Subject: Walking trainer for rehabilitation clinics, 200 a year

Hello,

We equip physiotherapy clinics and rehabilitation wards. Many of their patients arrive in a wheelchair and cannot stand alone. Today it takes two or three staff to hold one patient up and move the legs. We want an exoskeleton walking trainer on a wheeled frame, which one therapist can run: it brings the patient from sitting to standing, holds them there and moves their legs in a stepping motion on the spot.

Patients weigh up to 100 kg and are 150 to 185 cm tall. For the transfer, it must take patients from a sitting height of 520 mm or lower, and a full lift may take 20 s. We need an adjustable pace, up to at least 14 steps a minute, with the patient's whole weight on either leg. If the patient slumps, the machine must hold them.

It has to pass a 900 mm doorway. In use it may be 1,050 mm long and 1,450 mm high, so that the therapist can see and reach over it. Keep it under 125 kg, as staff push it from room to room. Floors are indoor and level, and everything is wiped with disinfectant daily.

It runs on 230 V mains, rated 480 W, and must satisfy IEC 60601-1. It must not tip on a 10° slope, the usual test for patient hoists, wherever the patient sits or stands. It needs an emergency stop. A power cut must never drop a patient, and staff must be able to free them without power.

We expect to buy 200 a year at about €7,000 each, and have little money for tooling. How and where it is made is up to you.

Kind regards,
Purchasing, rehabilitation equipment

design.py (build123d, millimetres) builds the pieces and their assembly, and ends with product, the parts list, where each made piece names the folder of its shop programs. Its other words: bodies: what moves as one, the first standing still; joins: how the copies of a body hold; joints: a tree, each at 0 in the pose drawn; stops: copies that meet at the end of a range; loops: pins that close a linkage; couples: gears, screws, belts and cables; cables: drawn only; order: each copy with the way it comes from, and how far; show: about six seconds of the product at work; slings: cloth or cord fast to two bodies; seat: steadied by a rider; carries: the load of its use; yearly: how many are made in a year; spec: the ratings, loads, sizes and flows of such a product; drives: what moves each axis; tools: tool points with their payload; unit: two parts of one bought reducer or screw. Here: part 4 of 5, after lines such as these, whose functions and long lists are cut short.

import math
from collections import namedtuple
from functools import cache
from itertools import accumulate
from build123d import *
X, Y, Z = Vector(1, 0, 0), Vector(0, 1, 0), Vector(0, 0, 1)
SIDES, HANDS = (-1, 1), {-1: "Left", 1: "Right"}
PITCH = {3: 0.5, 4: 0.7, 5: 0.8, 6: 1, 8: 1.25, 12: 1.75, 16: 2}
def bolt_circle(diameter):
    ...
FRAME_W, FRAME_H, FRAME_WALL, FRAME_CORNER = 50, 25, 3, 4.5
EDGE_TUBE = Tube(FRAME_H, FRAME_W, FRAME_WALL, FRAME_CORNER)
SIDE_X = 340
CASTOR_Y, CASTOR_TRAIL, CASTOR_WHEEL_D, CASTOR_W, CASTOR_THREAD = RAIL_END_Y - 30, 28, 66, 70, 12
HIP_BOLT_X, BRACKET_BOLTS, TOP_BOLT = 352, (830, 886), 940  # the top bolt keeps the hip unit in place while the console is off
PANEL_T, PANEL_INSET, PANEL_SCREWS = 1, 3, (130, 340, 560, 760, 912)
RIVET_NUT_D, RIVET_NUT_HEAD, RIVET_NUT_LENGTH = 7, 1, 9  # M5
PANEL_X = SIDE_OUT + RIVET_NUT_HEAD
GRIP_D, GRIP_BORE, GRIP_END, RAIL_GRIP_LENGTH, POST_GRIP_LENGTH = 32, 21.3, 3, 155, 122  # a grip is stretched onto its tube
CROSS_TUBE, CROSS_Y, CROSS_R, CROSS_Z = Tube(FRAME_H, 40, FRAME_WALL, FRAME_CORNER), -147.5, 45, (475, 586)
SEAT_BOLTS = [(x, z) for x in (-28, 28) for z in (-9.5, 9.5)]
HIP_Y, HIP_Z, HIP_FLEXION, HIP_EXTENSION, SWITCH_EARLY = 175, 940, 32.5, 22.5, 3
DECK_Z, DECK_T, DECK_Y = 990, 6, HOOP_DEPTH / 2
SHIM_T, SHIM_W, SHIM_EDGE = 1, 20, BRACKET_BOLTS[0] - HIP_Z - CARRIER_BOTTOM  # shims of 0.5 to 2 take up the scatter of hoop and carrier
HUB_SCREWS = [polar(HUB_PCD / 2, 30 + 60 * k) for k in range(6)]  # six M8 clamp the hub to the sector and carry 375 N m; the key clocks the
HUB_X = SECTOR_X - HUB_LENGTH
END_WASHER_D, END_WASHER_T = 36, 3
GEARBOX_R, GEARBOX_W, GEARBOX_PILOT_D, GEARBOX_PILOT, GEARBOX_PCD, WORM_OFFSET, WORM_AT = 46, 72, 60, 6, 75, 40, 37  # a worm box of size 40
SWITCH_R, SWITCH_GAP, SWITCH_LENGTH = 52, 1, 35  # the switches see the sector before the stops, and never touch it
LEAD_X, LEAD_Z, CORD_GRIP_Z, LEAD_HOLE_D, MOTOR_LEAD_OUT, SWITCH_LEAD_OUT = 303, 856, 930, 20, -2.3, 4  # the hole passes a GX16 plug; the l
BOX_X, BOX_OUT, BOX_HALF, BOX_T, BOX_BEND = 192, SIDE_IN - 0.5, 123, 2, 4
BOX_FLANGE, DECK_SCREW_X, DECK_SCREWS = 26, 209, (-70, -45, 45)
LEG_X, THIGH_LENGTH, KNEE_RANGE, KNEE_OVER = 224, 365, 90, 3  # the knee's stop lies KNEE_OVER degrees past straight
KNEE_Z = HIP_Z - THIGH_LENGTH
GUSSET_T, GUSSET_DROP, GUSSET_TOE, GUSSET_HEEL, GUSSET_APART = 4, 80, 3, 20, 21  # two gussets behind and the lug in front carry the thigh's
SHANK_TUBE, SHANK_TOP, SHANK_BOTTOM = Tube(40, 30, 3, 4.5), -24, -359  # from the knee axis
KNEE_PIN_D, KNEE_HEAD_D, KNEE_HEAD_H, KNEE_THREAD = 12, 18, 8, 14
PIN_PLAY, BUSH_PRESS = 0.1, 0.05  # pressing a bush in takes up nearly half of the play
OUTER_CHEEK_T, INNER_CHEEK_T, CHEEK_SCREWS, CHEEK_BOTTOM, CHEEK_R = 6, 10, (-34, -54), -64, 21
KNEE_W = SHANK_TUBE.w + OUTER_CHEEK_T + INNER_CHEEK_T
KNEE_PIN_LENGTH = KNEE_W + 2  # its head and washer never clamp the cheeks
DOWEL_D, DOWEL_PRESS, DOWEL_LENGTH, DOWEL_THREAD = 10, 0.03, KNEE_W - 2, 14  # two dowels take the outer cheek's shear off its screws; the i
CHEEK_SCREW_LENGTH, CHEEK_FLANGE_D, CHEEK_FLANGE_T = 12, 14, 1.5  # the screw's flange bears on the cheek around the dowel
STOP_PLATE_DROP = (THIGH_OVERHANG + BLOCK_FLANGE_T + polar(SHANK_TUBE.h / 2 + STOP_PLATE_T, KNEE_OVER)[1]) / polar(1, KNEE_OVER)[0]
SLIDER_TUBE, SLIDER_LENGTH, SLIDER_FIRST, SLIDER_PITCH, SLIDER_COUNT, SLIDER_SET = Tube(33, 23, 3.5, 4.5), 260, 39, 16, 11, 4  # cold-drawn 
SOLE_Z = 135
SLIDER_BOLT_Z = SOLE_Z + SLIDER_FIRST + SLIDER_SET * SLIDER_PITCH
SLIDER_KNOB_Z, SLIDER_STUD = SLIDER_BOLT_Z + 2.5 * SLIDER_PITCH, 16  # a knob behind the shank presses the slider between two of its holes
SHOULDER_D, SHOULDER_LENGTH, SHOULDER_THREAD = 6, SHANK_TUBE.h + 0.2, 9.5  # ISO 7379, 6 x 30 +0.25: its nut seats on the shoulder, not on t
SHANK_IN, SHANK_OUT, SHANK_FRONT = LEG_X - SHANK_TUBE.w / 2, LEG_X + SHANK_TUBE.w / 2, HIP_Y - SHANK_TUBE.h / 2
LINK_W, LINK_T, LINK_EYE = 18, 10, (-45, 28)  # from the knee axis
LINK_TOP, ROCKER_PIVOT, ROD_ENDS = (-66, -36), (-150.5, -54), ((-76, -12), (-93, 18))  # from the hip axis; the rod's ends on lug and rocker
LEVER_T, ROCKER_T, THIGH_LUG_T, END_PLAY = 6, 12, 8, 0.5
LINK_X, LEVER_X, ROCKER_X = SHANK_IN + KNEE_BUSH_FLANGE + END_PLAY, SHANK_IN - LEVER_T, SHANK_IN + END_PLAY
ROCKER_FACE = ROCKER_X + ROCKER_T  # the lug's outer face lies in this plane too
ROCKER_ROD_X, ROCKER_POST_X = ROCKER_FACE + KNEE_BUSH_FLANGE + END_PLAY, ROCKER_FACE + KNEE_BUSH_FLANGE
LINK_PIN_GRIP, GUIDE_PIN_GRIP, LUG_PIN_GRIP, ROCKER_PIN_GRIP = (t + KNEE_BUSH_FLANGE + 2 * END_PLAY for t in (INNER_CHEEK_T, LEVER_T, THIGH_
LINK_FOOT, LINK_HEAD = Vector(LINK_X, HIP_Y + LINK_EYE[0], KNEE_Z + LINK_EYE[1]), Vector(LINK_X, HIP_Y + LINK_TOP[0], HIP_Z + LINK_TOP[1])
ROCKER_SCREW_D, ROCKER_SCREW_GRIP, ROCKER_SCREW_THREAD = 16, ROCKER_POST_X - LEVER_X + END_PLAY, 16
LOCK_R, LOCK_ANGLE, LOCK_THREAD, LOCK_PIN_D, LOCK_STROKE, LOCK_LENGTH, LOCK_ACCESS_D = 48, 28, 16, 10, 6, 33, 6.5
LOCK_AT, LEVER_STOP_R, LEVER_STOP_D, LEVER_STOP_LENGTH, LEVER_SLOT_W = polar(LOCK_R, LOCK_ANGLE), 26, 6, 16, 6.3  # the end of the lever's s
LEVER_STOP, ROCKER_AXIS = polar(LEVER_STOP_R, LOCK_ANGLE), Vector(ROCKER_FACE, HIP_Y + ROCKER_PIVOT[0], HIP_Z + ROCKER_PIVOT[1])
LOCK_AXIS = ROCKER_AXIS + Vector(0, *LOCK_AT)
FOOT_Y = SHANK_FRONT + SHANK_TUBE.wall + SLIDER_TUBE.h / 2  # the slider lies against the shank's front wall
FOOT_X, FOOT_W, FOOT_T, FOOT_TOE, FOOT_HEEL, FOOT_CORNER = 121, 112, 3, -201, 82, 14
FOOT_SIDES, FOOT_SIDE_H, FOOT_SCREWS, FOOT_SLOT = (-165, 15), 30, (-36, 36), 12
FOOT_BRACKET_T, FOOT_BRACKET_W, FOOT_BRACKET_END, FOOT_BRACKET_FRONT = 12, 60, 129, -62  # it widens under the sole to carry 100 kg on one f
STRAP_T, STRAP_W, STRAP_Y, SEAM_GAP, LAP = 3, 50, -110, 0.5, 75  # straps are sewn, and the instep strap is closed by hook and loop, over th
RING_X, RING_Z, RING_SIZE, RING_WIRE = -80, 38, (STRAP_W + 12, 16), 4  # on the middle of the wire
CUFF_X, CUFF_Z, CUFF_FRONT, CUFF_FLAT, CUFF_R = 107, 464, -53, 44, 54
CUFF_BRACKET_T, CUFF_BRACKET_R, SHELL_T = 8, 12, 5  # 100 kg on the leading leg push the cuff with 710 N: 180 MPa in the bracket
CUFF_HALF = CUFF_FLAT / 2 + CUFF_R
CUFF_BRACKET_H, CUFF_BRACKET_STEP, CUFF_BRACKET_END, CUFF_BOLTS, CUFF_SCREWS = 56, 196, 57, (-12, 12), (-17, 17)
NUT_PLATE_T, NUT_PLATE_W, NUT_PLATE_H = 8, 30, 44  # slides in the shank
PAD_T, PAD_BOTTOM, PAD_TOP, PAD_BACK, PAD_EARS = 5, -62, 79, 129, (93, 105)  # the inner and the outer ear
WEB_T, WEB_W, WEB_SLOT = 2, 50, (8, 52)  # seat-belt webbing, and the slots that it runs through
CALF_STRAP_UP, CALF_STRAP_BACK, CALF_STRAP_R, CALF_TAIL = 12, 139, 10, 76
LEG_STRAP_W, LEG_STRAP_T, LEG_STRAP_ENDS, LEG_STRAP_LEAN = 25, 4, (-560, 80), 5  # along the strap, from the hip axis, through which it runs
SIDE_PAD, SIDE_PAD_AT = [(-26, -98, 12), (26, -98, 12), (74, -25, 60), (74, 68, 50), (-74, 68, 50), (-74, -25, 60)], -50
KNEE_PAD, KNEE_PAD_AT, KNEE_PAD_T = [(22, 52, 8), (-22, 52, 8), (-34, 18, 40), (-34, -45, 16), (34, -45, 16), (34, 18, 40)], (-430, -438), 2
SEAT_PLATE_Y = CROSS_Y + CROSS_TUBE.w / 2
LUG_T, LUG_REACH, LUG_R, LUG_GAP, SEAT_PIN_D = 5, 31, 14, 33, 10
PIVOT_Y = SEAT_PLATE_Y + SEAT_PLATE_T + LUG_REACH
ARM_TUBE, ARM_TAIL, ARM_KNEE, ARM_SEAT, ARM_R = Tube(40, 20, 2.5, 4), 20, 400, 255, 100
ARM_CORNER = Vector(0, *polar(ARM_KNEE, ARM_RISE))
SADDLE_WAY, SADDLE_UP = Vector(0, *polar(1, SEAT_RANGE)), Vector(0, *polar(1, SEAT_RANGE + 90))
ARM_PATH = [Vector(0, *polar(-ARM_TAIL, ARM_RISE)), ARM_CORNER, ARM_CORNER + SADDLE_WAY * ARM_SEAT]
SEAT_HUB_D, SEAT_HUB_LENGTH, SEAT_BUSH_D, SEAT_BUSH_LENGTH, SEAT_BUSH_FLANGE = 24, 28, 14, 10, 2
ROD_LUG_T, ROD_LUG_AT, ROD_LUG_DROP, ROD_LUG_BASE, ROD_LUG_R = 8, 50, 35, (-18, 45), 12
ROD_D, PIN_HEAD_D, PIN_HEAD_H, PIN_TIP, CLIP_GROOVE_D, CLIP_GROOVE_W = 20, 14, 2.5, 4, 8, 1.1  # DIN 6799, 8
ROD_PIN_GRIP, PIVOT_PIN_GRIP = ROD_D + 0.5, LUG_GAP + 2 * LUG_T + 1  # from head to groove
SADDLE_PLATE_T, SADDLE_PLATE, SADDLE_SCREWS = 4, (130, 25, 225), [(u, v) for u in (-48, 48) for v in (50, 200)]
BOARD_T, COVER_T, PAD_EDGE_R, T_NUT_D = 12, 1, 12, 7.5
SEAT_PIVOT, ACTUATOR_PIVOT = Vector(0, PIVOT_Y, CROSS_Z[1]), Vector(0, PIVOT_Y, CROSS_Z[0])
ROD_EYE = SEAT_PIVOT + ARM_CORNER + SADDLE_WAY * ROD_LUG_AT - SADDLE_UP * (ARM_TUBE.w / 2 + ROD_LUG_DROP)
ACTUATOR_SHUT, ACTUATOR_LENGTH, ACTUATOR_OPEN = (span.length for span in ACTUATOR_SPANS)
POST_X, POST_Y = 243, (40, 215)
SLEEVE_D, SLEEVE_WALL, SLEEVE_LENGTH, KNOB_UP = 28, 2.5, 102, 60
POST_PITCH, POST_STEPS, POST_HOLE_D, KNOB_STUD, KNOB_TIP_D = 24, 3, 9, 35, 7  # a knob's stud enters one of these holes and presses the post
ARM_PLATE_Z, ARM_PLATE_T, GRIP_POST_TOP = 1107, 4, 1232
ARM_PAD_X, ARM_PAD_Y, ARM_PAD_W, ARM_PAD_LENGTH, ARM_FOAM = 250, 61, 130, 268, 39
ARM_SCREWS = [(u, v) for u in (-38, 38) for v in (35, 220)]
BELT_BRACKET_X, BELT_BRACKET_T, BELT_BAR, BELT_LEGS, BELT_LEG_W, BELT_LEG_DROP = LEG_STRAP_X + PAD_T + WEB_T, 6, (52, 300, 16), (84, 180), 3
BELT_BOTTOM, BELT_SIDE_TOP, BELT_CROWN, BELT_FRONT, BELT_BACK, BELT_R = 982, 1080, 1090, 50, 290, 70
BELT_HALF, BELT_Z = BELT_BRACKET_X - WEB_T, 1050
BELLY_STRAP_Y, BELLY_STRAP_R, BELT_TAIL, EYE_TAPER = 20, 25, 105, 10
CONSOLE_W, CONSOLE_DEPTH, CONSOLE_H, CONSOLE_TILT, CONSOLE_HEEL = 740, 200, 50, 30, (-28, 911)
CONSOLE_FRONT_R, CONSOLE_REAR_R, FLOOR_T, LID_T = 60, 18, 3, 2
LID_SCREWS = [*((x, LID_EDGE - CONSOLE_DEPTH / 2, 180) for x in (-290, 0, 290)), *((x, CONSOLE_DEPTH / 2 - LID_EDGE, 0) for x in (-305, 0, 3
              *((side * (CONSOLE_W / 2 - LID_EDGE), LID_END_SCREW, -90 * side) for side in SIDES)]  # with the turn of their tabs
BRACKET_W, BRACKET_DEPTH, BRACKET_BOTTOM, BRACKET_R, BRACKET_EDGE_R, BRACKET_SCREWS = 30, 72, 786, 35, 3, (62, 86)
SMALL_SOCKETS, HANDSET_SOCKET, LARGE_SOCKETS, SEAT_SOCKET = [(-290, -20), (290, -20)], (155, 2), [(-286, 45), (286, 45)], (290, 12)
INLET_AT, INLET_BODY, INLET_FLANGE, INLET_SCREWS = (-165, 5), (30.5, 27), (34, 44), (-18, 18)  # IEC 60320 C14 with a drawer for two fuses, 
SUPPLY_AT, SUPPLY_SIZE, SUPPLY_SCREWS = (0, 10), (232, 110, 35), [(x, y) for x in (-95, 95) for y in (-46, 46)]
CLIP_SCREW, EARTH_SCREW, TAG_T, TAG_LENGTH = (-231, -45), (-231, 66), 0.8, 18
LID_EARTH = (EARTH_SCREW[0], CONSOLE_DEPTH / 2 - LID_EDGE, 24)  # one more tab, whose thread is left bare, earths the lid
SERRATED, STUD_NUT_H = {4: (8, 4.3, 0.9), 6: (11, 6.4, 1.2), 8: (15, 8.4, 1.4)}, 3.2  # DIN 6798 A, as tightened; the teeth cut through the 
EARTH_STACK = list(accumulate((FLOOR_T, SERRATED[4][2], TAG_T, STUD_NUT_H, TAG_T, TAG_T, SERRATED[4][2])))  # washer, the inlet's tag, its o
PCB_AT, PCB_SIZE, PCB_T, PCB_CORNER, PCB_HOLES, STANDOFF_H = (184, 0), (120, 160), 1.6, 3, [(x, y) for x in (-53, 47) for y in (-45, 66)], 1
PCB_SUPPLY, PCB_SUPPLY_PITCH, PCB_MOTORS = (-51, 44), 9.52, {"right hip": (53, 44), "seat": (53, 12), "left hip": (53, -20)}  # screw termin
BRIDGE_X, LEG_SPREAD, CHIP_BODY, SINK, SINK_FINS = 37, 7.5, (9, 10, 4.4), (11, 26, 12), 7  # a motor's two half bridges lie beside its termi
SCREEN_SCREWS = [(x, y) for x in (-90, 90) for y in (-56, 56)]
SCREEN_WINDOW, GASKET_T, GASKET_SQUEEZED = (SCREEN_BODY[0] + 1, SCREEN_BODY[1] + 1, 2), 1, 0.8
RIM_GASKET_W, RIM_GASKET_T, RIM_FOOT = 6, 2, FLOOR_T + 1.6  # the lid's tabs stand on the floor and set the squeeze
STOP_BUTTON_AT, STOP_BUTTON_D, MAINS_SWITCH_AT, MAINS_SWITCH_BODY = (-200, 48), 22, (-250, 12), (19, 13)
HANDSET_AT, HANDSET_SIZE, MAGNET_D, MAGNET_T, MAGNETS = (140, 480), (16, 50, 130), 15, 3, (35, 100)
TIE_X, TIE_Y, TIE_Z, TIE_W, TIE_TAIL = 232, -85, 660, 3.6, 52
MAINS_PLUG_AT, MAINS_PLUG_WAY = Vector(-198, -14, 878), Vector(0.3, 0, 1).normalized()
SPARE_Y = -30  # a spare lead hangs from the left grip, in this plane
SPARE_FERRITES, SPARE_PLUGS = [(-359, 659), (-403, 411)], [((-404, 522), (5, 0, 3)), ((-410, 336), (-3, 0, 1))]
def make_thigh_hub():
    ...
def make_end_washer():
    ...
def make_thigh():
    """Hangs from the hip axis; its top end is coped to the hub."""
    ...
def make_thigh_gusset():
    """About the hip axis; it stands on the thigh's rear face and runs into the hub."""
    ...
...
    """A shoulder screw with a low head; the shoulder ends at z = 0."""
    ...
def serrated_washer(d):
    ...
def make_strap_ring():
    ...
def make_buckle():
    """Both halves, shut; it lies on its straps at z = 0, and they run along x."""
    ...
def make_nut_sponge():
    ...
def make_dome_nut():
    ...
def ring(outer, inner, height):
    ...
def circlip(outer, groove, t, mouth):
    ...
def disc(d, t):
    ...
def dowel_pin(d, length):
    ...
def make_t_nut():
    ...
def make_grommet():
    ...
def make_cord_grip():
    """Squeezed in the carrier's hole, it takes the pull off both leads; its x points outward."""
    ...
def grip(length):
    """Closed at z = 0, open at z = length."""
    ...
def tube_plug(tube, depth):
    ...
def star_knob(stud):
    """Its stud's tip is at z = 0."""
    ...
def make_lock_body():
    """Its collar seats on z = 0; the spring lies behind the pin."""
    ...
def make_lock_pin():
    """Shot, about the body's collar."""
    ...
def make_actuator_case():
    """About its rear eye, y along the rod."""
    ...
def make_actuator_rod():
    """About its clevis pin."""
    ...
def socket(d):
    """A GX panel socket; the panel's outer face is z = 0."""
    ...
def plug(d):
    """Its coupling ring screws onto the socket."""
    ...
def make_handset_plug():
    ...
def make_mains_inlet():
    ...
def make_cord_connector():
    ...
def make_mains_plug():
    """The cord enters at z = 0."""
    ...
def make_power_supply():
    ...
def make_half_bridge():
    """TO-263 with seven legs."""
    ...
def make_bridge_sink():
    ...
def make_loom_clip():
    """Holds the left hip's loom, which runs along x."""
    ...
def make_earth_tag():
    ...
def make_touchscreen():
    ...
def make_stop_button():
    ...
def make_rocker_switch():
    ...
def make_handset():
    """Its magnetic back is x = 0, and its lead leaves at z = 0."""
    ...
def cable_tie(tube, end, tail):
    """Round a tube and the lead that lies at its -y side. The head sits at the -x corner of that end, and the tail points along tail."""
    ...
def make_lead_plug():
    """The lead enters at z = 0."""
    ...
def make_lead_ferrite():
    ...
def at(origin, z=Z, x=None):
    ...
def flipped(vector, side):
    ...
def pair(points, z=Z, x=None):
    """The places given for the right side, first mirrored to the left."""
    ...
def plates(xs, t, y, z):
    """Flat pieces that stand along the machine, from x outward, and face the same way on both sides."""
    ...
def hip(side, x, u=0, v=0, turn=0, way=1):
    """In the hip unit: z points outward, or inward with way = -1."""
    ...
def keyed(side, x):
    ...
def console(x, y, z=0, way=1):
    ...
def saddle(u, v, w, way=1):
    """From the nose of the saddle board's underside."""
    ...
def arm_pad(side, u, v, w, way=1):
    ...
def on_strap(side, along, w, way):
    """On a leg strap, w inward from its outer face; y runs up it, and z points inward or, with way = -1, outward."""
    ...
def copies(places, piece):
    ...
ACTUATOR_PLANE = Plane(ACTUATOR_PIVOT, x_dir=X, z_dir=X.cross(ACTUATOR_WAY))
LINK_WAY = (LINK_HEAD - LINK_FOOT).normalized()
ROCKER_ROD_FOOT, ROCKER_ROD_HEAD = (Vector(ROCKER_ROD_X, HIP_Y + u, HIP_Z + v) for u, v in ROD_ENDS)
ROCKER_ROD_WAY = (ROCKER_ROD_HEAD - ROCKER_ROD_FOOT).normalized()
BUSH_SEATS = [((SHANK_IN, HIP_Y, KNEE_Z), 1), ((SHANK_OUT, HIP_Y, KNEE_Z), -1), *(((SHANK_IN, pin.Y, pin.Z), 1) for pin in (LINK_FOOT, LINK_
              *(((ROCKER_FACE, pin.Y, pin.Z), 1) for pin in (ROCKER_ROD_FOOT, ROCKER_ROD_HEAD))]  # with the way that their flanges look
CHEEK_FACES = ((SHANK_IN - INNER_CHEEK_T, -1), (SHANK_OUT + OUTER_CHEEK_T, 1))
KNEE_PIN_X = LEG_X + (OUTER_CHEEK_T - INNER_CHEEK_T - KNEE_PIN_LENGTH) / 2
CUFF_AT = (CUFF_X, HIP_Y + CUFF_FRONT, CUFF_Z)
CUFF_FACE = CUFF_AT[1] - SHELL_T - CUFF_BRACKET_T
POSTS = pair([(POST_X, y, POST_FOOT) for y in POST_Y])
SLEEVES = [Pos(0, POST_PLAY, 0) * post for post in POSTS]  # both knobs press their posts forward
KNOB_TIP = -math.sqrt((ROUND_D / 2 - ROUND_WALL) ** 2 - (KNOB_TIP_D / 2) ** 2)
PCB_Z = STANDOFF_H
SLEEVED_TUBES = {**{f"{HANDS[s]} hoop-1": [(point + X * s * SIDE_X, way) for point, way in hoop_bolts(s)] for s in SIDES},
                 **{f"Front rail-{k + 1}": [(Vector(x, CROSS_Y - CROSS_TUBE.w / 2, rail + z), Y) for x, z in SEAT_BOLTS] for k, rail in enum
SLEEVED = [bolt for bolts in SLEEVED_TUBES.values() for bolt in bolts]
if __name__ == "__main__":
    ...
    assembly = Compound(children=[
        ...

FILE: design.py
        *copies(pair([(DECK_SCREW_X, DECK_Y + y, DECK_Z + DECK_T) for y in DECK_SCREWS]), cap_screw(5, 12)),  # Cover screw
        *copies(pair([(LEAD_X, DECK_Y - BOX_HALF, LEAD_Z)], Y), make_grommet()),  # Grommet
        *copies([at((s * LEAD_X, FRAME_H + SHIM_T, CORD_GRIP_Z), Y, s * X) for s in SIDES], make_cord_grip()),  # Cord grip

        *copies([keyed(s, HUB_X) for s in SIDES], make_thigh_hub()),  # Thigh hub
        *copies([keyed(s, HUB_X) * at((u, v, 0), -Z) for s in SIDES for u, v in HUB_SCREWS], cap_screw(8, 60)),  # Hub screw
        *copies([hip(s, HUB_X - END_WASHER_T) for s in SIDES], make_end_washer()),  # End washer
        *copies([hip(s, HUB_X - END_WASHER_T, way=-1) for s in SIDES], button_screw(8, 20)),  # End screw
        *copies(pair([(LEG_X, HIP_Y, HIP_Z)]), make_thigh()),  # Thigh
        *copies(plates([LEG_X - GUSSET_APART / 2 - GUSSET_T, LEG_X + GUSSET_APART / 2], GUSSET_T, HIP_Y, HIP_Z), make_thigh_gusset()),  # Thigh gusset
        *copies(plates([ROCKER_FACE - THIGH_LUG_T], THIGH_LUG_T, HIP_Y, HIP_Z), make_thigh_lug()),  # Thigh lug
        *copies(pair([(LEG_X, HIP_Y, KNEE_Z)]), make_knee_block()),  # Knee block
        *copies(pair([(KNEE_PIN_X, HIP_Y, KNEE_Z)], X), make_knee_pin()),  # Knee pin
        *copies(pair([(KNEE_PIN_X + KNEE_PIN_LENGTH, HIP_Y, KNEE_Z)], X), ring(16, 8.4, 1.6)),  # Knee washer
        *copies(pair([(KNEE_PIN_X + KNEE_PIN_LENGTH + 1.6, HIP_Y, KNEE_Z)], X), cap_screw(8, 12)),  # Knee screw
        *copies(pair([(LEG_X, HIP_Y + (KNEE_PIN_D - PIN_PLAY / 2) / 2 + 10, KNEE_Z)], Y), button_screw(8, 10)),  # Pin lock screw
        *copies([at(flipped(seat, s), s * way * X) for s in SIDES for seat, way in BUSH_SEATS], make_knee_bush()),  # Knee bush
        *copies(plates([SHANK_OUT], OUTER_CHEEK_T, HIP_Y, KNEE_Z), make_outer_cheek()),  # Outer cheek
        *copies(plates([SHANK_IN - INNER_CHEEK_T], INNER_CHEEK_T, HIP_Y, KNEE_Z), make_inner_cheek()),  # Inner cheek
        *copies(pair([(SHANK_IN - INNER_CHEEK_T + (KNEE_W - DOWEL_LENGTH) / 2, HIP_Y, KNEE_Z + z) for z in CHEEK_SCREWS], X), make_cheek_dowel()),  # Cheek dowel
        *copies([at((s * x, HIP_Y, KNEE_Z + z), s * way * X) for s in SIDES for x, way in CHEEK_FACES for z in CHEEK_SCREWS], make_cheek_screw()),  # Cheek screw
        *copies([at(flipped(LINK_FOOT, s), s * X, LINK_WAY.cross(s * X)) for s in SIDES], make_knee_link()),  # Knee link
        *copies(pair([LINK_FOOT], -X), link_screw(LINK_PIN_GRIP, LINK_T + 8)),  # Link pin
        *copies(pair([LINK_FOOT + X * LINK_T], X), make_dome_nut()),  # Link nut
        *copies(pair([LINK_HEAD], -X), link_screw(GUIDE_PIN_GRIP)),  # Guide pin
        *copies([at(flipped(ROCKER_ROD_FOOT, s), s * X, ROCKER_ROD_WAY.cross(s * X)) for s in SIDES], make_rocker_rod()),  # Rocker rod
        *copies(pair([ROCKER_ROD_FOOT], -X), link_screw(LUG_PIN_GRIP)),  # Lug pin
        *copies(pair([ROCKER_ROD_HEAD], -X), link_screw(ROCKER_PIN_GRIP)),  # Rocker pin
        *copies(plates([ROCKER_X], ROCKER_T, ROCKER_AXIS.Y, ROCKER_AXIS.Z), make_knee_rocker()),  # Knee rocker
        *copies(pair([ROCKER_AXIS], X), make_rocker_bush()),  # Rocker bush
        *copies([hip(s, ROCKER_POST_X, *ROCKER_PIVOT, way=-1) for s in SIDES], link_screw(ROCKER_SCREW_GRIP, ROCKER_SCREW_THREAD, ROCKER_SCREW_D)),  # Rocker screw
        *copies(plates([LEVER_X], LEVER_T, ROCKER_AXIS.Y, ROCKER_AXIS.Z), make_knee_lever()),  # Knee lever
        *copies(pair([ROCKER_AXIS + Vector(LEVER_X + END_PLAY - ROCKER_FACE, *LEVER_STOP)], X), dowel_pin(LEVER_STOP_D, LEVER_STOP_LENGTH)),  # Lever stop
        *copies(pair([LOCK_AXIS], X), make_lock_body()),  # Lock body
        *copies(pair([LOCK_AXIS], X), make_lock_pin()),  # Lock pin
        *copies(pair([(LEG_X, HIP_Y, KNEE_Z)]), make_shank()),  # Shank
        *copies(pair([(LEG_X, HIP_Y, KNEE_Z + SHANK_BOTTOM)]), make_shank_collar()),  # Shank collar
        *copies([at((s * LEG_X, SHANK_FRONT, KNEE_Z - STOP_PLATE_DROP), -Y, X) for s in SIDES], make_knee_stop()),  # Knee stop
        *copies(pair([(LEG_X, FOOT_Y, SOLE_Z)]), make_slider()),  # Slider
        *copies(pair([(LEG_X, SHANK_FRONT, SLIDER_BOLT_Z)], -Y), make_shoulder_screw()),  # Slider bolt
        *copies(pair([(LEG_X, SHANK_FRONT + SHOULDER_LENGTH, SLIDER_BOLT_Z)], Y), lock_nut(5)),  # Slider nut
        *copies(pair([(LEG_X, FOOT_Y + SLIDER_TUBE.h / 2, SLIDER_KNOB_Z)], Y), star_knob(SLIDER_STUD)),  # Slider knob
        *copies([at((s * FOOT_X, FOOT_Y, SOLE_Z - FOOT_BRACKET_T * (s > 0)), s * Z, s * X) for s in SIDES], make_foot_bracket()),  # Foot bracket
        *copies(pair([(FOOT_X, FOOT_Y, SOLE_Z)]), make_footplate()),  # Footplate
        *copies(pair([(FOOT_X, FOOT_Y + FOOT_HEEL - FOOT_W / 2, SOLE_Z + FOOT_T)]), make_heel_cup()),  # Heel cup
        *copies(pair([(FOOT_X + u, FOOT_Y, SOLE_Z + FOOT_T) for u in FOOT_SCREWS]), button_screw(6, 12)),  # Foot screw
        *copies(pair([(FOOT_X, FOOT_Y + STRAP_Y, SOLE_Z)], Z, X), make_instep_strap()),  # Instep strap
        *copies(pair([(FOOT_X + RING_X, FOOT_Y + STRAP_Y, SOLE_Z + RING_Z)], X, Y), make_strap_ring()),  # Strap ring
        *copies([at((s * LEG_X, HIP_Y, CUFF_Z), s * Z, s * X) for s in SIDES], make_cuff_bracket()),  # Cuff bracket
        *copies(pair([(LEG_X, SHANK_FRONT - CUFF_BRACKET_T, CUFF_Z + z) for z in CUFF_BOLTS], -Y), button_screw(6, 20)),  # Cuff bolt
        *copies(pair([(LEG_X, SHANK_FRONT + SHANK_TUBE.wall, CUFF_Z)], Y, X), make_nut_plate()),  # Nut plate
        *copies(pair([(LEG_X, SHANK_FRONT + SHANK_TUBE.wall + NUT_PLATE_T, CUFF_Z)], Y, X), make_nut_sponge()),  # Nut sponge
        *copies([at(flipped(CUFF_AT, s), s * Z, s * X) for s in SIDES], make_cuff_shell()),  # Cuff shell
        *copies(pair([(CUFF_X + u, CUFF_FACE, CUFF_Z) for u in CUFF_SCREWS], -Y), ring(10, 5.3, 1)),  # Shell washer
        *copies(pair([(CUFF_X + u, CUFF_FACE - 1, CUFF_Z) for u in CUFF_SCREWS], -Y), button_screw(5, 14)),  # Shell screw
        at(flipped(CUFF_AT, -1)) * make_left_cuff_pad(),  # Left cuff pad-1
        at(CUFF_AT) * make_right_cuff_pad(),  # Right cuff pad-1
        *copies(pair([CUFF_AT]), make_shin_lining()),  # Shin lining
        *copies([at(flipped(CUFF_AT, s) + Z * CALF_STRAP_UP, way * Z, way * X) for s in SIDES for way in SIDES], make_calf_strap()),  # Calf strap
        *copies(pair([Vector(CUFF_AT) + Vector(0, CALF_STRAP_BACK + WEB_T, CALF_STRAP_UP)], Y, X), make_buckle()),  # Calf buckle
        *copies([on_strap(s, 0, 0, 1) for s in SIDES], make_leg_strap()),  # Leg strap
        *copies([on_strap(s, SIDE_PAD_AT, LEG_STRAP_T / 2, way) for s in SIDES for way in SIDES], make_side_pad()),  # Side pad
        *copies([on_strap(s, *place) for s in SIDES for place in zip(KNEE_PAD_AT, (0, 2 * (CUFF_HALF - PAD_T)), (1, -1))], make_knee_pad()),  # Knee pad

        *copies([at((0, SEAT_PLATE_Y, z), Y, X) for z in CROSS_Z], make_seat_plate()),  # Seat plate
        *copies([place for z in CROSS_Z for place in plates([LUG_GAP / 2], LUG_T, PIVOT_Y, z)], make_seat_lug()),  # Seat lug
        *copies([at((x, CROSS_Y - CROSS_TUBE.w / 2, rail + z), -Y) for rail in CROSS_Z for x, z in SEAT_BOLTS], button_screw(8, 35)),  # Seat plate bolt
        *copies([at((-LUG_GAP / 2 - LUG_T, PIVOT_Y, z), X) for z in CROSS_Z], make_pivot_pin()),  # Pivot pin
        *copies([at((PIVOT_PIN_GRIP - LUG_GAP / 2 - LUG_T, PIVOT_Y, z), X, -Z) for z in CROSS_Z], circlip(16, CLIP_GROOVE_D, 1, 6.5)),  # Pivot clip
        at(SEAT_PIVOT) * make_seat_arm(),  # Seat arm-1
        *copies([at(ARM_PATH[k] + SEAT_PIVOT, way, X.cross(way)) for k, way in ((0, -ARM_CORNER.normalized()), (2, SADDLE_WAY))], tube_plug(ARM_TUBE, 7)),  # Arm plug
        at(SEAT_PIVOT - X * SEAT_HUB_LENGTH / 2, X) * make_seat_hub(),  # Seat hub-1
        *copies(pair([SEAT_PIVOT + X * SEAT_HUB_LENGTH / 2], X), make_seat_bush()),  # Seat bush
        at(ROD_EYE - X * ROD_LUG_T / 2, X, SADDLE_WAY) * make_rod_lug(),  # Rod lug-1
        saddle(0, 0, -SADDLE_PLATE_T) * make_saddle_plate(),  # Saddle plate-1
        saddle(0, 0, 0) * make_saddle_board(),  # Saddle board-1
        saddle(0, 0, BOARD_T) * make_saddle_foam(),  # Saddle foam-1
        saddle(0, 0, 0) * make_saddle_cover(),  # Saddle cover-1
        *copies([saddle(u, v, BOARD_T) for u, v in SADDLE_SCREWS], make_t_nut()),  # Saddle nut
        *copies([saddle(u, v, -SADDLE_PLATE_T, -1) for u, v in SADDLE_SCREWS], button_screw(6, 16)),  # Saddle screw
        ACTUATOR_PLANE.location * make_actuator_case(),  # Actuator case-1
        ACTUATOR_PLANE.location * Pos(0, ACTUATOR_LENGTH) * make_actuator_rod(),  # Actuator rod-1
        at(ROD_EYE - X * ROD_D / 2, X) * make_rod_pin(),  # Rod pin-1
        at(ROD_EYE + X * (ROD_PIN_GRIP - ROD_D / 2), X, Y) * circlip(16, CLIP_GROOVE_D, 1, 6.5),  # Rod clip-1

        *copies(SLEEVES, make_post_sleeve()),  # Post sleeve
        *copies([*(sleeve * at((0, SLEEVE_D / 2, KNOB_UP), Y) for sleeve in SLEEVES), *pair([(LEG_X, HIP_Y + SHANK_TUBE.h / 2, SLIDER_KNOB_Z)], Y)], make_knob_boss()),  # Knob boss
        *copies([post * at((0, KNOB_TIP, KNOB_UP), Y) for post in POSTS], star_knob(KNOB_STUD)),  # Star knob
        *copies(POSTS[::2], make_grip_post()),  # Grip post
        *copies(POSTS[1::2], make_rear_post()),  # Rear post
        *copies(pair([(POST_X, POST_Y[0], GRIP_POST_TOP + GRIP_END)], -Z), grip(POST_GRIP_LENGTH)),  # Post grip
        *copies([at((s * ARM_PAD_X, ARM_PAD_Y, ARM_PLATE_Z + ARM_PLATE_T * (s < 0)), s * Z, s * X) for s in SIDES], make_arm_plate()),  # Arm plate
        *copies(plates([BELT_BRACKET_X], BELT_BRACKET_T, 0, ARM_PLATE_Z), make_belt_bracket()),  # Belt bracket
        *copies([arm_pad(s, 0, 0, 0) for s in SIDES], make_arm_board()),  # Arm board
        *copies([arm_pad(s, 0, 0, BOARD_T) for s in SIDES], make_arm_foam()),  # Arm foam
        *copies([arm_pad(s, 0, 0, 0) for s in SIDES], make_arm_cover()),  # Arm cover
        *copies([arm_pad(s, u, v, BOARD_T) for s in SIDES for u, v in ARM_SCREWS], make_t_nut()),  # Arm nut
        *copies([arm_pad(s, u, v, -ARM_PLATE_T, -1) for s in SIDES for u, v in ARM_SCREWS], button_screw(6, 16)),  # Arm screw
        Location() * make_waist_belt(),  # Waist belt-1
        Location() * make_belt_lining(),  # Belt lining-1
        *copies([at(Z * BELT_Z, s * Z, s * X) for s in SIDES], make_belly_strap()),  # Belly strap
        *copies([at(Z * BELT_Z, s * Z, s * X) for s in SIDES], make_belt_loop()),  # Belt loop
        *copies([at((0, y + way * WEB_T, BELT_Z), way * Y, X) for y, way in zip((BELLY_STRAP_Y, BELT_BACK), SIDES)], make_buckle()),  # Belt buckle

        *copies(pair([(HIP_BOLT_X, 0, 0)]), make_console_bracket()),  # Console bracket
        *copies(pair([(HIP_BOLT_X, -BRACKET_DEPTH, z) for z in BRACKET_BOLTS], -Y), serrated_washer(8)),  # Bracket washer
        *copies(pair([(HIP_BOLT_X, -BRACKET_DEPTH - SERRATED[8][2], z) for z in BRACKET_BOLTS], -Y), cap_screw(8, 110)),  # Bracket bolt
        console(0, 0) * make_console_floor(),  # Console floor-1
        *copies([console(s * HIP_BOLT_X, y, FLOOR_T) for s in SIDES for y in BRACKET_SCREWS], serrated_washer(6)),  # Floor washer
        *copies([console(s * HIP_BOLT_X, y, FLOOR_T + SERRATED[6][2]) for s in SIDES for y in BRACKET_SCREWS], cap_screw(6, 16)),  # Floor screw
        console(0, 0, FLOOR_T) * make_rim_gasket(),  # Rim gasket-1
        console(0, 0, RIM_FOOT) * make_console_rim(),  # Console rim-1
        console(0, 0, CONSOLE_H - LID_T) * make_console_top(),  # Console top-1
        *copies([*(console(x, y, FLOOR_T) * Rot(0, 0, turn) for x, y, turn in LID_SCREWS), console(*LID_EARTH)], make_lid_tab()),  # Lid tab
        *copies([console(x, y, way=-1) for x, y, _ in LID_SCREWS], button_screw(4, 8)),  # Lid screw
        console(0, 0, CONSOLE_H) * make_screen_gasket(),  # Screen gasket-1
        console(0, 0, CONSOLE_H + GASKET_SQUEEZED) * make_touchscreen(),  # Touchscreen-1
        *copies([console(x, y, CONSOLE_H - LID_T, -1) for x, y in SCREEN_SCREWS], button_screw(3, 6)),  # Screen screw
        console(*STOP_BUTTON_AT, CONSOLE_H) * make_stop_button(),  # Stop button-1
        console(*STOP_BUTTON_AT, CONSOLE_H - LID_T, -1) * plain_nut(STOP_BUTTON_D, 27, 5),  # Stop button nut-1
        console(*MAINS_SWITCH_AT, CONSOLE_H) * make_rocker_switch(),  # Mains switch-1
        console(*SUPPLY_AT, FLOOR_T) * make_power_supply(),  # Power supply-1
        *copies([console(SUPPLY_AT[0] + x, SUPPLY_AT[1] + y, way=-1) for x, y in SUPPLY_SCREWS], button_screw(4, 8)),  # Supply screw
        console(*CLIP_SCREW, FLOOR_T) * make_loom_clip(),  # Loom clip-1
        console(*EARTH_SCREW, way=-1) * button_screw(4, 16),  # Earth stud-1
        *copies([*(console(*EARTH_SCREW, EARTH_STACK[k]) for k in (0, 5)), console(*LID_EARTH, -1)], serrated_washer(4)),  # Earth washer
        *copies([*(console(*EARTH_SCREW, EARTH_STACK[k]) * Rot(0, 0, turn) for k, turn in ((1, -90), (3, 0), (4, 180))),
                 console(*LID_EARTH, -1) * Pos(0, 0, SERRATED[4][2]) * Rot(0, 0, 90)], make_earth_tag()),  # Earth tag
        console(*LID_EARTH, -1) * Pos(0, 0, SERRATED[4][2] + TAG_T) * button_screw(4, 6),  # Earth screw-1
        console(*CLIP_SCREW, way=-1) * button_screw(4, 10),  # Stud screw-1
        *copies([console(*CLIP_SCREW, FLOOR_T + 2), *(console(*EARTH_SCREW, EARTH_STACK[k]) for k in (2, 6))], plain_nut(4, 7, STUD_NUT_H)),  # Stud nut
        *copies([console(PCB_AT[0] + x, PCB_AT[1] + y) for x, y in PCB_HOLES], ring(4.2, 3, STANDOFF_H)),  # Standoff
        console(*PCB_AT, PCB_Z) * make_controller_board(),  # Controller board-1
        *copies([console(PCB_AT[0] + BRIDGE_X, PCB_AT[1] + y + way * LEG_SPREAD, PCB_Z + PCB_T) for _, y in PCB_MOTORS.values() for way in SIDES], make_half_bridge()),  # Half bridge
        *copies([console(PCB_AT[0] + BRIDGE_X, PCB_AT[1] + y, PCB_Z + PCB_T + CHIP_BODY[2]) for _, y in PCB_MOTORS.values()], make_bridge_sink()),  # Bridge sink
        *copies([console(PCB_AT[0] + x, PCB_AT[1] + y, PCB_Z + PCB_T) for x, y in PCB_HOLES], button_screw(3, 6)),  # Board screw
        *copies([console(x, y) for x, y in SMALL_SOCKETS], socket(12)),  # Small socket
        console(*HANDSET_SOCKET) * socket(12),  # Handset socket-1
        *copies([console(x, y, FLOOR_T) for x, y in (*SMALL_SOCKETS, HANDSET_SOCKET)], plain_nut(12, 15, 3)),  # Small socket nut
        *copies([console(x, y) for x, y in SMALL_SOCKETS], plug(12)),  # Small plug
        console(*HANDSET_SOCKET) * make_handset_plug(),  # Handset plug-1
        *copies([console(x, y) for x, y in LARGE_SOCKETS], socket(16)),  # Large socket
        console(*SEAT_SOCKET) * socket(16),  # Seat socket-1
        *copies([console(x, y, FLOOR_T) for x, y in (*LARGE_SOCKETS, SEAT_SOCKET)], plain_nut(16, 19, 3)),  # Large socket nut
        *copies([console(x, y) for x, y in LARGE_SOCKETS], plug(16)),  # Large plug
        console(*SEAT_SOCKET) * plug(16),  # Seat plug-1
        console(*INLET_AT) * make_mains_inlet(),  # Mains inlet-1
        *copies([console(INLET_AT[0], INLET_AT[1] + y, -3, -1) for y in INLET_SCREWS], button_screw(3, 8)),  # Inlet screw
        console(*INLET_AT) * make_cord_connector(),  # Cord connector-1
        at(MAINS_PLUG_AT, MAINS_PLUG_WAY) * make_mains_plug(),  # Mains plug-1
        Pos(PANEL_X + PANEL_T, *HANDSET_AT) * make_handset(),  # Handset-1
        *copies([at((PANEL_X + PANEL_T, HANDSET_AT[0], HANDSET_AT[1] + z), X) for z in MAGNETS], disc(MAGNET_D, MAGNET_T)),  # Handset magnet
        *copies([Pos(x, SPARE_Y, z) for x, z in SPARE_FERRITES], make_lead_ferrite()),  # Lead ferrite
        *copies([at((x, SPARE_Y, z), way) for (x, z), way in SPARE_PLUGS], make_lead_plug()),  # Lead plug
        at((TIE_X, CROSS_Y, CROSS_Z[0]), X, Y) * cable_tie(CROSS_TUBE, 1, Y),  # Rail tie-1
        at((SIDE_X, TIE_Y, CROSS_Z[0]), -Y, -Z) * cable_tie(CROSS_TUBE._replace(w=CROSS_TUBE.h, h=CROSS_TUBE.w), 1, (-1, 1, 0)),  # Corner tie-1
        at((SIDE_X, FRAME_H / 2, TIE_Z), -Z, Y) * cable_tie(EDGE_TUBE, -1, (-0.3, -4, 3)),  # Upright tie-1
    ])


# ---- The product
WHITE, GREY, BLACK, CLOTH, ZINC = "#f1f1ee paint", "#575755 plastic", "#1c1c1e plastic", "#111114 plastic", "zinc steel"
STEEL, SHEET = "mild steel S235", "steel DC01"
MADE = {
    (STEEL, WHITE): ["Base bow", "Bow spigot", "Base rail", "Castor boss", "Wheel plate", "Left hoop", "Right hoop", "Brace", "Stay", "Handrail", "Crush sleeve", "Front rail",
                     "Rail flange", "Centre post", "Carrier ledge", "Hip carrier", "Carrier flange", "Hip deck", "Rocker post", "Rocker column", "Knee link", "Rocker rod",
                     "Thigh", "Thigh gusset", "Outer cheek", "Inner cheek", "Knee stop", "Slider", "Foot bracket", "Footplate", "Heel cup",
                     "Cuff shell", "Seat plate", "Seat lug", "Seat arm", "Seat hub", "Rod lug", "Saddle plate", "Post sleeve", "Knob boss",
                     "Grip post", "Rear post", "Arm plate", "Console floor", "Lid tab"],
    (SHEET, WHITE): ["Side panel", "Left gear guard", "Right gear guard", "Left hip cover", "Right hip cover", "Console rim", "Console top"],
    ("structural steel S355", WHITE): ["Thigh hub", "Thigh lug", "Knee block", "Shank", "Shank collar", "Stop sleeve", "Cuff bracket", "Belt bracket"],
    ("structural steel S355", ZINC): ["Knee rocker", "Knee lever"],
    ("aluminium 6061-T6", WHITE): ["Console bracket"],
    ("steel C45", "blackened steel"): ["Hip shaft", "Gear sector", "Pinion", "Knee pin", "Cheek dowel", "Rod pin"],
    ("structural steel S355", "blackened steel"): ["Outer spacer", "Inner spacer"],
    ("alloy steel 42CrMo4", "blackened steel"): ["Pivot pin"],  # from quenched and tempered bar: 5.2 kN bend it to 250 MPa
    (SHEET, ZINC): ["Carrier shim"],
    (STEEL, ZINC): ["End washer", "Nut plate"],
    ("aluminium 6061-T6", "aluminium"): ["Bearing housing", "Bearing cap", "Magnet holder"],
    ("phosphor bronze", "bronze"): ["Knee bush", "Rocker bush", "Seat bush"],
    ("rubber EPDM", "black rubber"): ["Screen gasket"],
    ("rubber EPDM", "#c9c9c5 plastic"): ["Rim gasket"],
    ("plywood", "plywood"): ["Saddle board", "Arm board"],
    ("foam", "#d9cf9a plastic"): ["Saddle foam", "Arm foam"],
    ("leather", GREY): ["Saddle cover", "Arm cover"],  # synthetic leather
    ("foam", CLOTH): ["Side pad", "Knee pad", "Shin lining", "Belt lining"],
    ("fabric", CLOTH): ["Left cuff pad", "Right cuff pad", "Waist belt", "Instep strap", "Calf strap", "Leg strap", "Belly strap", "Belt loop"],
    ("FR4", "green plastic"): ["Controller board"],
}
STANDARD = {
    "ISO7380 M8x70": ["Axle bolt"], "ISO7380 M8x65": ["Bow bolt"], "ISO7380 M8x45": ["Flange bolt"], "ISO7380 M8x35": ["Carrier bolt", "Top bolt", "Seat plate bolt"],
    "ISO7380 M8x20": ["End screw"], "ISO7380 M8x10": ["Pin lock screw"], "ISO7380 M6x12": ["Foot screw", "Stop screw"], "ISO7380 M6x20": ["Housing screw", "Cuff bolt"],
    "ISO7380 M6x16": ["Gearbox screw", "Saddle screw", "Arm screw"], "ISO7380 M5x16": ["Cap screw"], "ISO7380 M5x14": ["Shell screw"], "ISO7380 M5x10": ["Panel screw"],
    "ISO7380 M4x16": ["Earth stud"], "ISO7380 M4x10": ["Stud screw"], "ISO7380 M4x8": ["Lid screw", "Supply screw"], "ISO7380 M4x6": ["Earth screw"], "ISO7380 M3x8": ["Inlet screw"], "ISO7380 M3x6": ["Screen screw", "Board screw", "Sensor screw"],
    "ISO4762 M8x110": ["Bracket bolt"], "ISO4762 M8x60": ["Hub screw"], "ISO4762 M8x12": ["Knee screw"],
    "ISO4762 M6x16": ["Floor screw"], "ISO4762 M5x12": ["Cover screw"],
    "ISO7040 M8": ["Axle nut", "Flange nut"], "ISO7040 M5": ["Slider nut"], "DIN1587 M8": ["Bow nut", "Link nut"],
    "ISO4035 M8x1": ["Switch nut"], "ISO4032 M4": ["Stud nut"], "ISO7089 M8": ["Knee washer"], "ISO7089 M5": ["Shell washer"],
    "CLINCH M5": ["Cover nut"], "STANDOFF M3x18": ["Standoff"], "DIN6799 8": ["Rod clip", "Pivot clip"], "MAGNET 15x3": ["Handset magnet"], "MAGNET 8x3": ["Angle magnet"],
    "ISO2338 6x16": ["Lever stop"],
}
FASTENER_FINISH = {"Bow nut": WHITE, "Pivot clip": "blackened steel", "Rod clip": "blackened steel", "Lever stop": "steel"}  # the others are zinc plated
GEARMOTOR = "worm gearbox reducer size 40, 100:1, 29 N m, self-locking, with brushed motor 24 V 180 W 3000 rpm, Hall encoder and hand-winding socket"
ACTUATOR = "hoist linear actuator 24 V 7 A, 8000 N, stroke 100, self-locking, with end switches, safety nut, position potentiometer and manual lowering"
CASTOR, WHEEL = "twin-wheel swivel castor 66 mm with total-lock brake, M12 stem, 100 kg rolling and 200 kg standing", "wheel 70 x 44 with ball bearings and sleeve, 120 kg"
BEARING = "cylindrical roller bearing NJ 205 E, 25 x 52 x 15, 27 kN static"
LOCK = "spring locking plunger M16, hardened pin 10, stroke 6"


def bought(name, finish, material, grams, *threads, **more):
    return {"bought": name, "finish": finish, "material": material, "grams": grams, **({"threads": list(threads)} if threads else {}), **more}


def thread(male, d, pitch, z0, z1, x=0, y=0):
    return {"male": male, "d": d, "pitch": pitch, "from": [x, y, z0], "to": [x, y, z1]}


GEARBOX_THREADS = [thread(False, 6, 1, 0, 12, u, v) for u, v in bolt_circle(GEARBOX_PCD)]
UNITS = {
    "Rail plug": bought("tube plug 50 x 25", "white plastic", "LDPE", 6),
    "Arm plug": bought("tube plug 40 x 20", "white plastic", "LDPE", 4),
    "Castor stem": bought(CASTOR, ZINC, "steel", 40, thread(True, CASTOR_THREAD, PITCH[CASTOR_THREAD], 0, 15)),
    "Castor body": bought(CASTOR, "white plastic", "PA6", 110),
    "Castor wheels": bought(CASTOR, BLACK, "PA6", 190),
    "Castor disc": bought(CASTOR, "#d4d4d2 plastic", "PA6", 5),
    "Front wheel": bought(WHEEL, BLACK, "PA6", 210),
    "Wheel sleeve": bought(WHEEL, ZINC, "steel", 30),
    "Rail grip": bought("handlebar grip 22 x 155", "#2b2b2d plastic", "rubber", 55),
    "Post grip": bought("handlebar grip 22 x 122", "#2b2b2d plastic", "rubber", 45),
    "Bearing outer ring": bought(BEARING, "steel", "bearing steel 100Cr6", 100),
    "Bearing inner ring": bought(BEARING, "steel", "bearing steel 100Cr6", 38),
    "Shaft circlip": bought("circlip DIN 471 25", "blackened steel", "spring steel", 2, flexible=True),
    "Pinion circlip": bought("circlip DIN 471 18", "blackened steel", "spring steel", 1, flexible=True),
    "Hip key": bought("parallel key DIN 6885 A 8 x 7 x 63", "steel", "steel C45", 27),
    "Pinion key": bought("parallel key DIN 6885 A 6 x 6 x 56", "steel", "steel C45", 15),
    "Left gear case": bought(GEARMOTOR, "aluminium", "aluminium A380", 1400, *GEARBOX_THREADS),
    "Right gear case": bought(GEARMOTOR, "aluminium", "aluminium A380", 1400, *GEARBOX_THREADS),
    "Hip motor": bought(GEARMOTOR, "#7d8082 paint", "steel", 1500),
    "Hip armature": bought(GEARMOTOR, "copper", "steel", 1000),
    "Worm wheel": bought(GEARMOTOR, "steel", "steel", 600),
    "Limit switch": bought("inductive proximity sensor M8 x 1, 24 V, PNP, normally closed, 2 mm range", "nickel", "brass", 15, thread(True, 8, 1, 0, SWITCH_LENGTH)),
    "Angle sensor": bought("contactless Hall angle sensor 5 V, absolute, for a magnet 8 x 3 poled across", BLACK, "PA6", 6),
    "Cheek screw": bought("flanged socket cap screw M6 x 12, class 10.9", ZINC, "steel", 6, thread(True, 6, 1, 0, -CHEEK_SCREW_LENGTH)),
    **{name: bought(f"low-head shoulder screw {d} x {grip:g}, M{m} x {length}, class 12.9, black oxide", "blackened steel", "steel", grams, thread(True, m, PITCH[m], 0, -length))
       for name, d, grip, m, length, grams in (("Link pin", KNEE_PIN_D, LINK_PIN_GRIP, 8, LINK_T + 8, 22), ("Guide pin", KNEE_PIN_D, GUIDE_PIN_GRIP, 8, LINK_T, 16),
                                               ("Lug pin", KNEE_PIN_D, LUG_PIN_GRIP, 8, LINK_T, 18), ("Rocker pin", KNEE_PIN_D, ROCKER_PIN_GRIP, 8, LINK_T, 21),
                                               ("Rocker screw", ROCKER_SCREW_D, ROCKER_SCREW_GRIP, 12, ROCKER_SCREW_THREAD, 56))},
    "Lock body": bought(LOCK, "blackened steel", "steel", 38, thread(True, LOCK_THREAD, PITCH[LOCK_THREAD], 0, 0.2 - ROCKER_T)),
    "Lock pin": bought(LOCK, "steel", "steel", 16),
    "Belt buckle": bought("quick-release buckle for 50 webbing, 9 kN, with a locking slide bar at each end", "#1c1c1e paint", "aluminium 7075-T6", 75),
    "Calf buckle": bought("side-release buckle for 50 webbing, 2 kN, with a locking slide bar at each end", BLACK, "acetal (POM)", 28),
    "Strap ring": bought("welded rectangular ring for 50 webbing, wire 4", "nickel", "steel", 14),
    "Nut sponge": bought("self-adhesive sponge rubber block 24 x 14 x 28", "black rubber", "foam", 2),
    "Slider knob": bought("star knob M8 x 16", BLACK, "PA6", 22, thread(True, 8, 1.25, 0, SLIDER_STUD)),
    **{name: bought(f"serrated lock washer DIN 6798 A for M{d}", ZINC, "spring steel", grams)
       for name, d, grams in (("Earth washer", 4, 0.2), ("Floor washer", 6, 0.4), ("Bracket washer", 8, 0.8), ("Carrier washer", 8, 0.8))},
    "Grommet": bought("split rubber grommet 20 x 13", "black rubber", "rubber", 2),
    "Cord grip": bought("split cord grip bush 20, for leads of 7 and 3", "black rubber", "rubber", 3),
    "Slider bolt": bought("shoulder screw ISO 7379 6 x 30, M5", ZINC, "steel", 11, thread(True, 5, 0.8, -SHOULDER_LENGTH, -SHOULDER_LENGTH - SHOULDER_THREAD)),
    "Panel nut": bought("blind rivet nut M5, flat head", ZINC, "steel", 2, thread(False, 5, 0.8, RIVET_NUT_HEAD, -RIVET_NUT_LENGTH)),
    "Saddle nut": bought("T-nut M6", ZINC, "steel", 4, thread(False, 6, 1, 1.2, -10)),
    "Arm nut": bought("T-nut M6", ZINC, "steel", 4, thread(False, 6, 1, 1.2, -10)),
    "Actuator case": bought(ACTUATOR, BLACK, "PA6-GF30", 2200),
    "Actuator rod": bought(ACTUATOR, "stainless steel", "stainless steel 304", 450),
    "Star knob": bought("star knob M8 x 35", BLACK, "PA6", 29, thread(True, 8, 1.25, 0, KNOB_STUD)),
    "Touchscreen": bought("7 inch capacitive touchscreen 5 V 3 W, serial, front IP65", BLACK, "glass", 330, *(thread(False, 3, 0.5, 0, 5, x, y) for x, y in SCREEN_SCREWS)),
    "Stop button": bought("emergency stop button 22 mm, twist release, normally closed, 24 V 3 A, front IP65", "#c0281e plastic", "PA6", 45, thread(True, STOP_BUTTON_D, 1, 0, -12)),
    "Stop button nut": bought("panel nut M22 x 1", BLACK, "PA6", 2, thread(False, STOP_BUTTON_D, 1, 0, 5)),
    "Mains switch": bought("double-pole rocker switch 250 V 6 A, snap-in, with splash cap and panel seal, IP65", BLACK, "PA6 V0", 5),
    "Power supply": bought("fanless medical power supply 230 V to 24 V 30 A 720 W, IEC 60601-1, 2 MOPP, leakage under 0.1 mA, at least 88% efficient, short-circuit proof", "aluminium", "aluminium", 1400, *(thread(False, 4, 0.7, 0, 7, x, y) for x, y in SUPPLY_SCREWS)),
    "Half bridge": bought("half bridge BTN8982TA 40 V, 10 mOhm, with gate driver and heat cut-out, TO-263-7", BLACK, "copper", 1.5),
    "Bridge sink": bought("finned heat sink 26 x 11 x 12, for thermal adhesive", "black aluminium", "aluminium 6063-T6", 3.5),
    "Loom clip": bought("cable clip 13 mm for M4", "white plastic", "PA6", 2),
    "Earth tag": bought("ring terminal M4", "tin", "copper", 1),
    **{name: bought(f"panel socket GX{d}, {pins}, keyed", "nickel", "brass", grams, thread(True, d, 1, 0, 10), thread(True, d, 1, -3, -9))
       for name, d, pins, grams in (("Small socket", 12, "6 pins", 7), ("Handset socket", 12, "4 pins", 7), ("Large socket", 16, "10 pins of 4 A", 12), ("Seat socket", 16, "7 pins of 5 A", 12))},
    **{name: bought(f"cable plug GX{d}, {pins}, keyed", "nickel", "brass", grams, thread(False, d, 1, -3.5, -9))
       for name, d, pins, grams in (("Small plug", 12, "6 pins", 12), ("Large plug", 16, "10 pins of 4 A", 20), ("Seat plug", 16, "7 pins of 5 A", 20))},
    "Handset plug": bought("angled cable plug GX12, 4 pins, keyed, moulded", "white plastic", "PVC", 12, thread(False, 12, 1, -3.5, -9)),
    "Small socket nut": bought("panel nut M12 x 1", "nickel", "brass", 2, thread(False, 12, 1, 0, 3)),
    "Large socket nut": bought("panel nut M16 x 1", "nickel", "brass", 3, thread(False, 16, 1, 0, 3)),
    "Mains inlet": bought("mains inlet IEC C14 250 V 10 A with a fuse T5A H in live and in neutral", BLACK, "PA6 V0", 14),
    "Cord connector": bought("locking cord connector IEC C13 250 V 10 A", BLACK, "PVC", 30),
    "Mains plug": bought("mains plug with earth 250 V 10 A", BLACK, "PVC", 30),
    "Handset": bought("wired handset, 6 keys, 5 V, magnetic back", "#e8e8e4 plastic", "ABS", 90),
    "Rail tie": bought("cable tie 3.6 x 200", BLACK, "PA6", 1, flexible=True),
    "Lead ferrite": bought("ferrite sleeve 12 x 26, moulded on its lead", BLACK, "PVC", 8),
    "Lead plug": bought("barrel plug 5.5 x 2.1, moulded on its lead", BLACK, "PVC", 4),
    "Corner tie": bought("cable tie 3.6 x 200", BLACK, "PA6", 1, flexible=True),
    "Upright tie": bought("cable tie 3.6 x 250", BLACK, "PA6", 1, flexible=True),
}


def every(piece, count):
    return [f"{piece}-{k + 1}" for k in range(count)]


def some(side, piece, count):
    """That side's copies of a piece of which each side has count."""
    return every(piece, 2 * count)[count * (side > 0):][:count]


def one(side, piece):
    return f"{HANDS[side]} {piece}-1" if piece.islower() else some(side, piece, 1)[0]


def ones(side, *pieces):
    return [one(side, piece) for piece in pieces]


def sleeves(tube):
    """The crush sleeves in that tube, each with the side from which it goes in."""
    return [(f"Crush sleeve-{SLEEVED.index(bolt) + 1}", bolt[1]) for bolt in SLEEVED_TUBES[tube]]


def xyz(vector):
    return [round(v, 4) for v in Vector(vector)]


def put(what, way=None, travel=None, **more):
    return {"put": [what] if isinstance(what, str) else what, **({"from": xyz(way), "travel": travel} if way else {}), **more}


def put_sleeves(tube):
    return [put(names, way, 30) for way in (Y, -Y) if (names := [name for name, side in sleeves(tube) if side == way])]


def bosses(side):
    """That side's knob bosses: two on the armrest's sleeves, then the one on the shank."""
    return [*some(side, "Knob boss", 2), f"Knob boss-{len(SLEEVES) + SIDES.index(side) + 1}"]


BUSHED = ("Inner cheek", "Outer cheek", "Inner cheek", "Knee lever", "Thigh lug", "Knee rocker")  # the pieces that hold a side's knee bushes


def bushes(side):
    return dict(zip(BUSHED, some(side, "Knee bush", len(BUSHED))))


def group(name, *steps):
    return {"group": name, "steps": list(steps)}


def hinge(name, on, moves, point, axis, **more):
    return {"name": name, "type": "hinge", "on": on, "moves": moves, "at": xyz(flipped(point, 1)), "axis": xyz(axis), **more}


def side_bodies(s):
    hand = HANDS[s].lower()
    return {
        f"{hand} thigh": [*ones(s, "Hip shaft", "Magnet holder", "Angle magnet", "Shaft circlip", "Hip key", "Inner spacer", "Gear sector", "Thigh hub", "End washer", "End screw", "Thigh", "Thigh lug",
                                "Knee block", "Knee pin", "Knee washer", "Knee screw", "Pin lock screw"), bushes(s)["Thigh lug"],
                          *some(s, "Thigh gusset", 2), *some(s, "Bearing inner ring", 2), *some(s, "Hub screw", len(HUB_SCREWS))],
        f"{hand} shank": [*ones(s, "Outer cheek", "Inner cheek", "Shank", "Shank collar", "Knee stop", "Slider", "Slider bolt", "Slider nut", "Slider knob", "Foot bracket", "Footplate", "Heel cup",
                                "Instep strap", "Strap ring", "Cuff bracket", "Cuff shell", "cuff pad", "Shin lining", "Calf buckle", "Nut plate", "Nut sponge"), bosses(s)[2],
                          *some(s, "Knee bush", len(BUSHED))[:3], *some(s, "Cheek screw", 4),
                          *(c for piece in ("Cheek dowel", "Foot screw", "Cuff bolt", "Shell washer", "Shell screw", "Knee pad", "Calf strap") for c in some(s, piece, 2))],
        f"{hand} link": ones(s, "Knee link", "Link pin", "Link nut", "Guide pin"),
        f"{hand} rocker rod": ones(s, "Rocker rod", "Lug pin", "Rocker pin"),
        f"{hand} rocker": [*ones(s, "Knee rocker", "Rocker bush", "Lever stop", "Lock body"), bushes(s)["Knee rocker"]],
        f"{hand} lever": [one(s, "Knee lever"), bushes(s)["Knee lever"]],
        f"{hand} lock": ones(s, "Lock pin"),
        f"{hand} pinion": ones(s, "Worm wheel", "Pinion", "Pinion key", "Pinion circlip"),
        f"{hand} rotor": ones(s, "Hip armature"),
        f"{hand} front wheel": ones(s, "Front wheel"),
        f"{hand} castor": ones(s, "Castor body"),
        f"{hand} rear wheel": [one(s, "Castor wheels"), *some(s, "Castor disc", 2)],
    }
